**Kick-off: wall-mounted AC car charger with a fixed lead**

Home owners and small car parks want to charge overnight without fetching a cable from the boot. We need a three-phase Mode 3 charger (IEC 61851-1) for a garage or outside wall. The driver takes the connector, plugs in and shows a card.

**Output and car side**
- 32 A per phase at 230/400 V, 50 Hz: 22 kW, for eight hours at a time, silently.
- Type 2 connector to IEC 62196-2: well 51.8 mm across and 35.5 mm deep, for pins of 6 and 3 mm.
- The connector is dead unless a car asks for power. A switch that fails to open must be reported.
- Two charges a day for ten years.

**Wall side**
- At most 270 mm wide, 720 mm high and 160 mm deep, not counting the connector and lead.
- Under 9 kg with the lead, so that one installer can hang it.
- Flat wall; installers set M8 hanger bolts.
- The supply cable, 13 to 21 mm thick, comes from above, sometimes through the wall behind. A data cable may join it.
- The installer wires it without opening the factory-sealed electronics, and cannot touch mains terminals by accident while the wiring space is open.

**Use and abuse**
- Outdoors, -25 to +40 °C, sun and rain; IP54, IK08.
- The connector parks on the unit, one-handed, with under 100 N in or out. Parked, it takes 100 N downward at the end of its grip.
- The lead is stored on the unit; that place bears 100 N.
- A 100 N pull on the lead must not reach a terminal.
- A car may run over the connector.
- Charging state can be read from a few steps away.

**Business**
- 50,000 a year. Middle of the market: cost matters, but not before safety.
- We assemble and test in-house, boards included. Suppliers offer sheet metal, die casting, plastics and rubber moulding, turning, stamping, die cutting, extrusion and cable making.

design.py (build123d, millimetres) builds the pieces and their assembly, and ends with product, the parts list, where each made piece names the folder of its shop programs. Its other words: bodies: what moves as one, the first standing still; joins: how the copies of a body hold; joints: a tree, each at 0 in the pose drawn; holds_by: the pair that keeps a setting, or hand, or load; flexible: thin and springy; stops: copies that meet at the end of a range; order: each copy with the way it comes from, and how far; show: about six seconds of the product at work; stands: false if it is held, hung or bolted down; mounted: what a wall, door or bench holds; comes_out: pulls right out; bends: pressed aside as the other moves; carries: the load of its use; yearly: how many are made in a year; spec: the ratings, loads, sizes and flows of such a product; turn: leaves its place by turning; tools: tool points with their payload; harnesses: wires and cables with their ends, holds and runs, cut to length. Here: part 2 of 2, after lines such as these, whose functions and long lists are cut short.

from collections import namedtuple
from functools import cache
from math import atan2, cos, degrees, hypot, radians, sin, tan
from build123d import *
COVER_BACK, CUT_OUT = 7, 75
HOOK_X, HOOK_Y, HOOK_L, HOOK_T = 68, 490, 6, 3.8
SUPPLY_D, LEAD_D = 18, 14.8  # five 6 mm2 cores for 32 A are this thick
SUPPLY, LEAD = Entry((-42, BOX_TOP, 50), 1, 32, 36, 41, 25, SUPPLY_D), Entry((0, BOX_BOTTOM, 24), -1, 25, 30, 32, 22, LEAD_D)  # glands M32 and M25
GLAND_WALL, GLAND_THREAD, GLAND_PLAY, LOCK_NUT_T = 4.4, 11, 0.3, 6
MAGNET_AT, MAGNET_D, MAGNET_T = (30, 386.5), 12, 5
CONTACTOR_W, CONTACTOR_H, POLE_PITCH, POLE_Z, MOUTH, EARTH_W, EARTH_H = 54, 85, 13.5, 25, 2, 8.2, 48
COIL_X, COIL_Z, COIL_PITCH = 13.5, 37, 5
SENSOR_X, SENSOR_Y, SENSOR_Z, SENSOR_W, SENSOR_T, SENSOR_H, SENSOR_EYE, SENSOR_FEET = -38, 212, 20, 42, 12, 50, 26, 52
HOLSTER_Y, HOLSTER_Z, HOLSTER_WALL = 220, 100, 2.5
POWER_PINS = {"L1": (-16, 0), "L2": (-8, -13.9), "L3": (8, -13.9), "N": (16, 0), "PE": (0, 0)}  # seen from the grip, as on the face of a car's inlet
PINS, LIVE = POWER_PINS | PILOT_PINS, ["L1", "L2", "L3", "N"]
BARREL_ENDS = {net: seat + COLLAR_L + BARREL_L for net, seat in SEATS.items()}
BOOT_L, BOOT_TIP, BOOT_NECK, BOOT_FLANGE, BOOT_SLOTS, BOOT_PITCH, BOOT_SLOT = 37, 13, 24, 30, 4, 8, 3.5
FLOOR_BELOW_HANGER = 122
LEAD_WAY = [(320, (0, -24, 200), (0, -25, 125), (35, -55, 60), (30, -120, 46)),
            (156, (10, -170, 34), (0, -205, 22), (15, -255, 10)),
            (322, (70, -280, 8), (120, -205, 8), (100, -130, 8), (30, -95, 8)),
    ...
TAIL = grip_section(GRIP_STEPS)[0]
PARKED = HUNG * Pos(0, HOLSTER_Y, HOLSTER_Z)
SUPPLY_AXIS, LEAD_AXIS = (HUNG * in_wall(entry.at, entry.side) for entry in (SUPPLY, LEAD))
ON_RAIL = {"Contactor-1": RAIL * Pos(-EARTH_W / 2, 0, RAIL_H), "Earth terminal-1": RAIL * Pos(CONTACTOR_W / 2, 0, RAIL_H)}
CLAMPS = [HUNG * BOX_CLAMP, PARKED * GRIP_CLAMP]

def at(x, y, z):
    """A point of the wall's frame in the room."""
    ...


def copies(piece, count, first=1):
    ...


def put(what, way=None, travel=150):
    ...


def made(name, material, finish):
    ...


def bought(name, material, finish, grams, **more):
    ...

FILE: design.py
def gland(name, nut, entry, cables, grams):
    thread = lambda end: [{"male": end < 0, "d": entry.thread, "pitch": 1.5, "from": [0, 0, 0], "to": [0, 0, end]}]
    size = f"M{entry.thread} x 1.5"
    return {name: bought(f"cable gland {size} IP68, with seal and clamp for {cables}", "PA6", "black plastic", grams, threads=thread(-GLAND_THREAD)),
            nut: bought(f"gland lock nut {size}", "PA6", "black plastic", grams // 7, threads=thread(LOCK_NUT_T))}


def screws(size, *names):
    return {name: {"bought": f"TAPPING {size}", "material": "stainless steel 304", "finish": "stainless steel"} for name in names}


FRONT, BACK, ABOVE, BELOW, RIGHT, LEFT = [0, -1, 0], [0, 1, 0], [0, 0, 1], [0, 0, -1], [1, 0, 0], [-1, 0, 0]
GREY, DARK, BLACK = "#58585e plastic", "#413e3e plastic", "#2e2d2e plastic"
SLEEVES, RINGS = (dict(zip(PINS, copies(f"Power {piece}", 5) + copies(f"Pilot {piece}", 2))) for piece in ("sleeve", "O-ring"))
CONNECTOR = ["Connector body-1", *SLEEVES.values(), *RINGS.values(), "Retainer-1", *copies("Retainer screw", 3), "Coding resistor-1", "Cable clamp-2",
             *copies("Clamp screw", 2, 3), "Right grip shell-1", "Left grip shell-1", *copies("Grip screw", 4), "Strain relief-1"]


# Wiring but for the lead

def clamp_of(unit, side, x=0, z=POLE_Z, **more):
    """A terminal of a rail unit: side 1 at its left, toward the supply, -1 at its right."""
    height = CONTACTOR_H if unit == "Contactor-1" else EARTH_H
    return {"on": unit, "by": "ferrule", "at": list((ON_RAIL[unit] * Pos(x, side * (height / 2 - MOUTH), z)).position), "out": [-side, 0, 0], **more}


def socket(board, ref, **more):
    return {"board": f"{board} board-1", "ref": ref, **more}


def along(place, z):
    return {"at": list((place * Pos(Z=z)).position), "along": list(place.z_axis.direction)}


CORES = {"L1": "brown", "L2": "black", "L3": "grey", "N": "blue", "PE": "green-yellow", "CP": "red"}
MAINS = list(POWER_PINS)
AMPS = dict.fromkeys(CORES, 32) | {"N": 0, "PE": 0, "CP": 0.02}  # on one phase the neutral carries 32 A, and L2 and L3 none
SIZE = {net: f"{0.5 if net == 'CP' else 6} mm2 XLPE {colour}" for net, colour in CORES.items()}
POLES = {"pitch": POLE_PITCH, "row": ABOVE}
WAYS = [[length, *([x, y, z - FLOOR_BELOW_HANGER] for x, y, z in points)] for length, *points in LEAD_WAY]
RESTS = {f"floor {k}": {"at": way[-1], "along": list(Vector(onward[1]) - Vector(way[-2]))} for k, (way, onward) in enumerate(zip(WAYS, WAYS[1:]))}
COILS = [*(step for rest, way in zip(RESTS, WAYS) for step in (*way[:-1], rest)), *WAYS[-1]]
CLAMP_AXES, SHEATH_END = [place * Rot(X=90) for place in CLAMPS], 20  # the sheath runs on past each clamp
ANCHORS = {f"clamp {k}": {"by": f"Cable clamp-{k}", **along(axis, 0)} for k, axis in enumerate(CLAMP_AXES, 1)}

HARNESSES = [
    {"name": "Supply", "after": "Cable hanger-1",
     "ends": {"mains": {"by": "open", "at": along(SUPPLY_AXIS, 38)["at"], "out": BELOW}, "strip": {"by": "strip", **along(SUPPLY_AXIS, -8)},
              "in": socket("Power", "J1", by="spring", out=ABOVE)},
     "holds": {"gland": {"by": "Supply gland-1", **along(SUPPLY_AXIS, 18)}},
     "runs": [["mains", 20, "gland", 26, "strip"], ["strip", 64, "in"]],
     "cables": [{"kind": "5x6 XLPE cable", "d": SUPPLY_D, "from": "mains", "to": "strip",
                 "cores": [[net, net, net, CORES[net], AMPS[net]] for net in MAINS]}],
     "wires": [[net, f"strip.{net}", f"in.{k}", SIZE[net], AMPS[net]] for k, net in enumerate(MAINS, 1)]},
    {"name": "Power link", "after": "Board screw-11",  # the four live wires pass through the leakage sensor, the earth beside it
     "ends": {"board": socket("Power", "J2", by="spring", out=BELOW), "contactor": clamp_of("Contactor-1", 1, **POLES),
              "earth": clamp_of("Earth terminal-1", 1)},
     "runs": [["board", 135, at(SENSOR_X, SENSOR_Y, SENSOR_Z + SENSOR_EYE), at(-55, 172, 46), "contactor"],
              ["board", 100, at(-8, 228, 62), at(-14, 204, 66), at(-22, 190, 52), "earth"]],
     "wires": [*[[f"{net}_OUT" if k < 4 else net, f"board.{k}", f"contactor.{k}", SIZE[net], AMPS[net]] for k, net in enumerate(LIVE, 1)],
               ["PE", "board.5", "earth.1", SIZE["PE"], 0]]},
    {"name": "Ribbon", "after": "Board screw-11",
     "ends": {"power": socket("Power", "J3", exit=RIGHT), "controller": socket("Controller", "J1", exit=LEFT)},
     "runs": [["power", 23, "controller"]],
     "cables": [{"kind": "ribbon 10-way", "from": "power", "to": "controller", "amps": 0.35}]},
    {"name": "Coil", "after": "Board screw-11",
     "ends": {"controller": socket("Controller", "J2"), "coil": clamp_of("Contactor-1", 1, COIL_X, COIL_Z, pitch=COIL_PITCH, row=ABOVE)},
     "runs": [{"via": ["controller", 195, at(30, 230, 72), at(-20, 192, 84), at(-42, 170, 74), "coil"], "cover": "sleeve"}],
     "wires": [[net, f"controller.{pin}", f"coil.{k}", f"AWG22 600 V {colour}", amps] for k, (net, pin, colour, amps) in enumerate(
         [("+12V", 1, "red", 0.22), ("COIL", 2, "white", 0.22), ("+12V", 4, "orange", 0.01), ("MIRROR", 5, "violet", 0.01)], 1)]},
    {"name": "Sensor", "after": "Board screw-11",
     "ends": {"controller": socket("Controller", "J3"),
              "sensor": {"on": "Leakage sensor-1", "by": "JST XH 4", "at": at(SENSOR_X, SENSOR_Y, SENSOR_Z + SENSOR_H), "out": FRONT, "row": RIGHT}},
     "runs": [["controller", 138, at(10, 238, 76), "sensor"]],
     "wires": [[net, f"controller.{k}", f"sensor.{k}", f"AWG24 600 V {colour}", 0.01]
               for k, (net, colour) in enumerate({"GND": "black", "+12V": "red", "TEST": "yellow", "FAULT": "white"}.items(), 1)]},
    {"name": "Front", "after": "Board screw-11",  # long enough to be plugged in before the front is shut
     "ends": {"controller": socket("Controller", "J4"), "front": socket("Front", "J1")},
     "runs": [{"via": ["controller", 150, at(75, 325, 75), at(55, 300, 85), "front"], "cover": "sleeve"}],
     "wires": [[net, f"controller.{k}", f"front.{k}", f"AWG26 {colour}", 0.12 if k < 3 else 0.01] for k, (net, colour) in enumerate(
         {"+5V": "red", "GND": "black", "GREEN": "green", "RED": "orange", "CARD_TX": "yellow", "CARD_RX": "white", "TAMPER": "blue"}.items(), 1)]},
    {"name": "Lead", "after": "Board screw-11",
     "ends": {"contactor": clamp_of("Contactor-1", -1, **POLES), "earth": clamp_of("Earth terminal-1", -1),
              "pilot": socket("Controller", "J5", out=BELOW), "box": {"by": "strip", **along(CLAMP_AXES[0], -SHEATH_END)},
              "grip": {"by": "strip", "body": "connector", **along(CLAMP_AXES[1], -SHEATH_END)},
              **{net: {"on": "Connector body-1", "drawn": SLEEVES[net], "by": "crimp contact 1", "fitted_in_place": True, "out": FRONT,
                       "at": along(PARKED * Pos(*PINS[net]), BARREL_ENDS[net])["at"]} for net in CORES}},
     "holds": {"gland": {"by": "Gland-1", **along(LEAD_AXIS, 17)}, "boot": {"by": "Strain relief-1", **along(PARKED * TAIL, BOOT_L / 2)},
               **ANCHORS, **RESTS},
     "runs": [["box", 150, at(30, 108, 36), at(78, 110, 42), at(92, 135, 45), "contactor"],
              ["box", 250, at(30, 112, 52), at(85, 112, 62), at(98, 160, 62), at(80, 186, 48), "earth"],
              ["box", 290, at(-25, 125, 9), at(0, 170, 8), at(60, 205, 10), at(78, 230, 35), "pilot"],
              ["box", SHEATH_END, "clamp 1", 39, "gland", *COILS, "boot", 31.5, "clamp 2", SHEATH_END, "grip"],
              *[["grip", {"PE": 124, "CP": 114.5}.get(net, 114), net] for net in CORES]],
     "cables": [{"kind": "5x6+1x0.5 XLPE cable", "d": LEAD_D, "from": "box", "to": "grip",  # EN 50620, its sheath polyurethane
                 "cores": [[net, net, net, colour + " 0.5 mm2" * (net == "CP"), AMPS[net]] for net, colour in CORES.items()]}],
     "wires": [*[[net, end, f"box.{net}", SIZE[net], AMPS[net]]
                 for net, end in zip(CORES, ["contactor.1", "contactor.2", "contactor.3", "contactor.4", "earth.1", "pilot.1"])],
               *[[net, f"grip.{net}", f"{net}.1", SIZE[net], AMPS[net]] for net in CORES]]},
]

product = {
    "name": "Wall-mounted 22 kW AC car charger",
    "yearly": 50000,
    "pieces": {
        **made("Outer cover", "ASA", "#f6f5f4 plastic"),
        **made("Rear housing", "PC V0", GREY), **made("Holster", "PC V0", "#4a4645 plastic"),
        **made("Inner front", "PC V0", DARK), **made("Bay cover", "PC V0", DARK), **made("Terminal cover", "PC V0", GREY),
        # the foam is soft closed-cell EPDM sponge, self-adhesive in the lids
        **made("Main gasket", "foam", "black rubber"), **made("Bay gasket", "foam", "black rubber"), **made("Bezel gasket", "foam", "black rubber"),
        **made("Front panel", "PC", "#4a4645 clear"),  # so dark that it looks opaque until the bar is lit
        **made("Light guide", "PC", "clear"), **made("Cable hanger", "PA6-GF30", DARK), **made("Bolt cap", "TPU", DARK),
        **made("Power board", "FR4", "green"), **made("Controller board", "FR4", "green"), **made("Front board", "FR4", "green"),
        **made("Connector body", "PA6-GF30 V0", BLACK), **made("Retainer", "PA6-GF30 V0", BLACK),
        **made("Power sleeve", "brass C360", "silver"), **made("Pilot sleeve", "brass C360", "silver"),
        **made("Right grip shell", "PA6-GF30 V0", BLACK), **made("Left grip shell", "PA6-GF30 V0", BLACK),
        **made("Cable clamp", "PA6-GF30 V0", BLACK), **made("Strain relief", "TPU", BLACK),
        "Catch spring": {"folder": "catch_spring", "material": "stainless spring steel 301", "finish": "stainless steel", "flexible": True},
        "Contactor": bought("modular contactor 4-pole 40 A 400 V with mirror contact, coil 12 V DC 2.6 W, DIN foot with spring clip", "PA6 V0", "light grey plastic", 360),
        "Earth terminal": bought("earth terminal block 6 mm2, screw clamps, DIN foot with spring clip", "PA6 V0", "#9ab52c plastic", 22),
        "DIN rail": bought("DIN rail 35 x 7.5, 104 long", "galvanised steel DX51D", "zinc steel", 36),
        "Leakage sensor": bought("residual current sensor 6 mA DC 30 mA AC, 12 V 0.1 W", "PBT-GF30 V0", "black plastic", 45),
        **gland("Gland", "Lock nut", LEAD, "11 to 17", 22), **gland("Supply gland", "Supply lock nut", SUPPLY, "13 to 21", 36),
        "Power O-ring": {"bought": "ORING 9x1.5", "material": "silicone"}, "Pilot O-ring": {"bought": "ORING 5x1.5", "material": "silicone"},
        "Coding resistor": bought("resistor 220 ohm 0.5 W, tinned copper leads", "copper", "#c9b48a paint", 0.3),
        "Sealing washer": bought("bonded seal 4.2 x 9 x 1, steel ring with EPDM lip", "stainless steel 304", "stainless steel", 0.3),
        "Tamper magnet": {"bought": f"MAGNET {MAGNET_D}x{MAGNET_T}"},
        **screws("4.2x16", "Lid screw", "Bay screw", "Cover screw"), **screws("4.2x9.5", "Rail screw"), **screws("2.9x13", "Clamp screw"),
        **screws("2.9x9.5", "Board screw", "Sensor screw", "Terminal cover screw", "Front board screw", "Holster screw", "Catch screw",
                 "Retainer screw", "Grip screw"),
    },
    "bodies": {"station": ["Rear housing-1"], "connector": CONNECTOR},
    "joins": [
        ["Front panel-1", "Inner front-1", "glue"], ["Light guide-1", "Inner front-1", "glue"], ["Tamper magnet-1", "Bay cover-1", "glue"],
        ["Main gasket-1", "Inner front-1", "glue"], ["Bay gasket-1", "Bay cover-1", "glue"],
        ["Contactor-1", "DIN rail-1", "clamp"], ["Earth terminal-1", "DIN rail-1", "clamp"],
        # this glue is a bead of sealant against splashes, while screws and flange carry the load
        ["Right grip shell-1", "Left grip shell-1", "glue"], *[[f"{side} grip shell-1", "Connector body-1", "glue"] for side in ("Right", "Left")],
        *[[cap, "Cable hanger-1", "press"] for cap in copies("Bolt cap", 2)],
        *[["Coding resistor-1", SLEEVES[net], "crimp"] for net in ("PE", "PP")],
    ],
    "joints": [{"name": "unplug", "type": "slide", "on": "station", "moves": "connector", "at": at(0, HOLSTER_Y, HOLSTER_Z), "axis": FRONT,
                "range": [0, 50], "comes_out": True, "holds_by": ["Catch spring-1", "Connector body-1"]}],
    "stops": [{"joint": "unplug", "at": 0, "between": ["Connector body-1", "Holster-1"]}],
    "bends": [["Catch spring-1", "Connector body-1"]],
    "order": [
        put("Rear housing-1"),
        # the two units slide on here; their spring clips also let them be snapped on from the front
        {"group": "switchgear", "steps": [put("DIN rail-1"), put("Contactor-1", BELOW), put("Earth terminal-1", ABOVE)]},
        put("@switchgear", FRONT), put(copies("Rail screw", 2), FRONT),
        put("Leakage sensor-1", FRONT), put(copies("Sensor screw", 2), FRONT),
        put("Supply gland-1", ABOVE, 60), {"put": ["Supply lock nut-1"], "path": [[0, 0, -7], [0, -150, 0]]},
        put("Gland-1", BELOW, 60), {"put": ["Lock nut-1"], "path": [[0, 0, 7], [0, -150, 0]]},
        put(["Power board-1", "Controller board-1"], FRONT), put(copies("Board screw", 11), FRONT),
        put("Cable clamp-1", FRONT), put(copies("Clamp screw", 2), FRONT),
        # strain relief and retainer are threaded on the lead first, and the sleeves are crimped on its cores before they are loaded
        *[{"group": net, "steps": [put(SLEEVES[net]), put(RINGS[net], BACK, 35)]} for net in PINS],
        {"group": "coded pair", "steps": [put("@PP"), put("Coding resistor-1", FRONT, 20), put("@PE", BACK, 50)]},
        {"group": "connector", "steps": [
            put("Connector body-1"), *[put(f"@{group}", FRONT, 50) for group in (*LIVE, "CP", "coded pair")], put("Retainer-1", FRONT, 30),
            put(copies("Retainer screw", 3), FRONT, 30), put("Right grip shell-1", RIGHT, 70), put("Strain relief-1", LEFT, 50),
            put("Cable clamp-2", LEFT, 50), put(copies("Clamp screw", 2, 3), LEFT, 50),
            put("Left grip shell-1", LEFT, 70), put(copies("Grip screw", 4), LEFT, 50)]},
        {"group": "holster", "steps": [put("Holster-1"), put("Catch spring-1", FRONT, 50), put("Catch screw-1", FRONT, 50)]},
        {"group": "front", "steps": [
            put("Inner front-1"), put("Light guide-1", BACK, 60), put("Front panel-1", FRONT, 20), put("Bezel gasket-1", FRONT, 20),
            put("@holster", FRONT, 60), put(copies("Holster screw", 4), BACK, 60), put("Front board-1", BACK, 60),
            put(copies("Front board screw", 4), BACK, 60), put("Main gasket-1", BACK, 30)]},
        put("@front", FRONT), put(copies("Sealing washer", 8), FRONT), put(copies("Lid screw", 8), FRONT),
        put("Cable hanger-1", FRONT), put(copies("Bolt cap", 2), FRONT),
        put("Terminal cover-1", FRONT), put(copies("Terminal cover screw", 2), FRONT),
        {"group": "bay", "steps": [put("Bay cover-1"), put("Bay gasket-1", BACK, 20), put("Tamper magnet-1", FRONT, 20)]},
        put("@bay", FRONT), put(copies("Bay screw", 4), FRONT),
        {"put": ["Outer cover-1"], "turn": {"at": at(0, HOOK_Y, COVER_BACK + HOOK_L), "axis": LEFT, "angle": 4}, "path": [[0, 0, 4.5], [0, -170, 0]]},
        put(copies("Cover screw", 2), FRONT),
        put("@connector", FRONT, 70),
    ],
    "harnesses": HARNESSES,
    "show": [{"light": True, "seconds": 1}, {"move": {"unplug": 50}, "seconds": 2}, {"light": True, "seconds": 1}, {"move": {"unplug": 0}, "seconds": 2}],
    "stands": False,
    "mounted": ["Rear housing-1", "Cable hanger-1"],  # on the installer's six M8 hanger bolts
    "carries": [{"on": ["Cable hanger-1"], "newtons": 100}],
    "spec": {
        "size": [240, None, 643], "volts": 400, "amps": 32, "hz": 50, "ka": 6, "watts_lost": 20, "ip": "IP54",
        "mates": [["Connector body-1", "type 2 female"], ["Contactor-1", "DIN foot"], ["Earth terminal-1", "DIN foot"], ["DIN rail-1", "DIN rail"],
                  ["Supply gland-1", "gland M32"], ["Gland-1", "gland M25"],
                  *[["Rear housing-1", f"gland hole M{entry.thread}", *along(axis, GLAND_WALL).values()]
                    for entry, axis in ((SUPPLY, SUPPLY_AXIS), (LEAD, LEAD_AXIS))]],
        "loads": [{"on": "Right grip shell-1", "newtons": 100, "way": BELOW, "at": list((PARKED * TAIL).position)}],
        "swap": {"pull": FRONT, "grip": "Right grip shell-1", "release": "Catch spring-1", "live": False, "tools": False},
    },
}
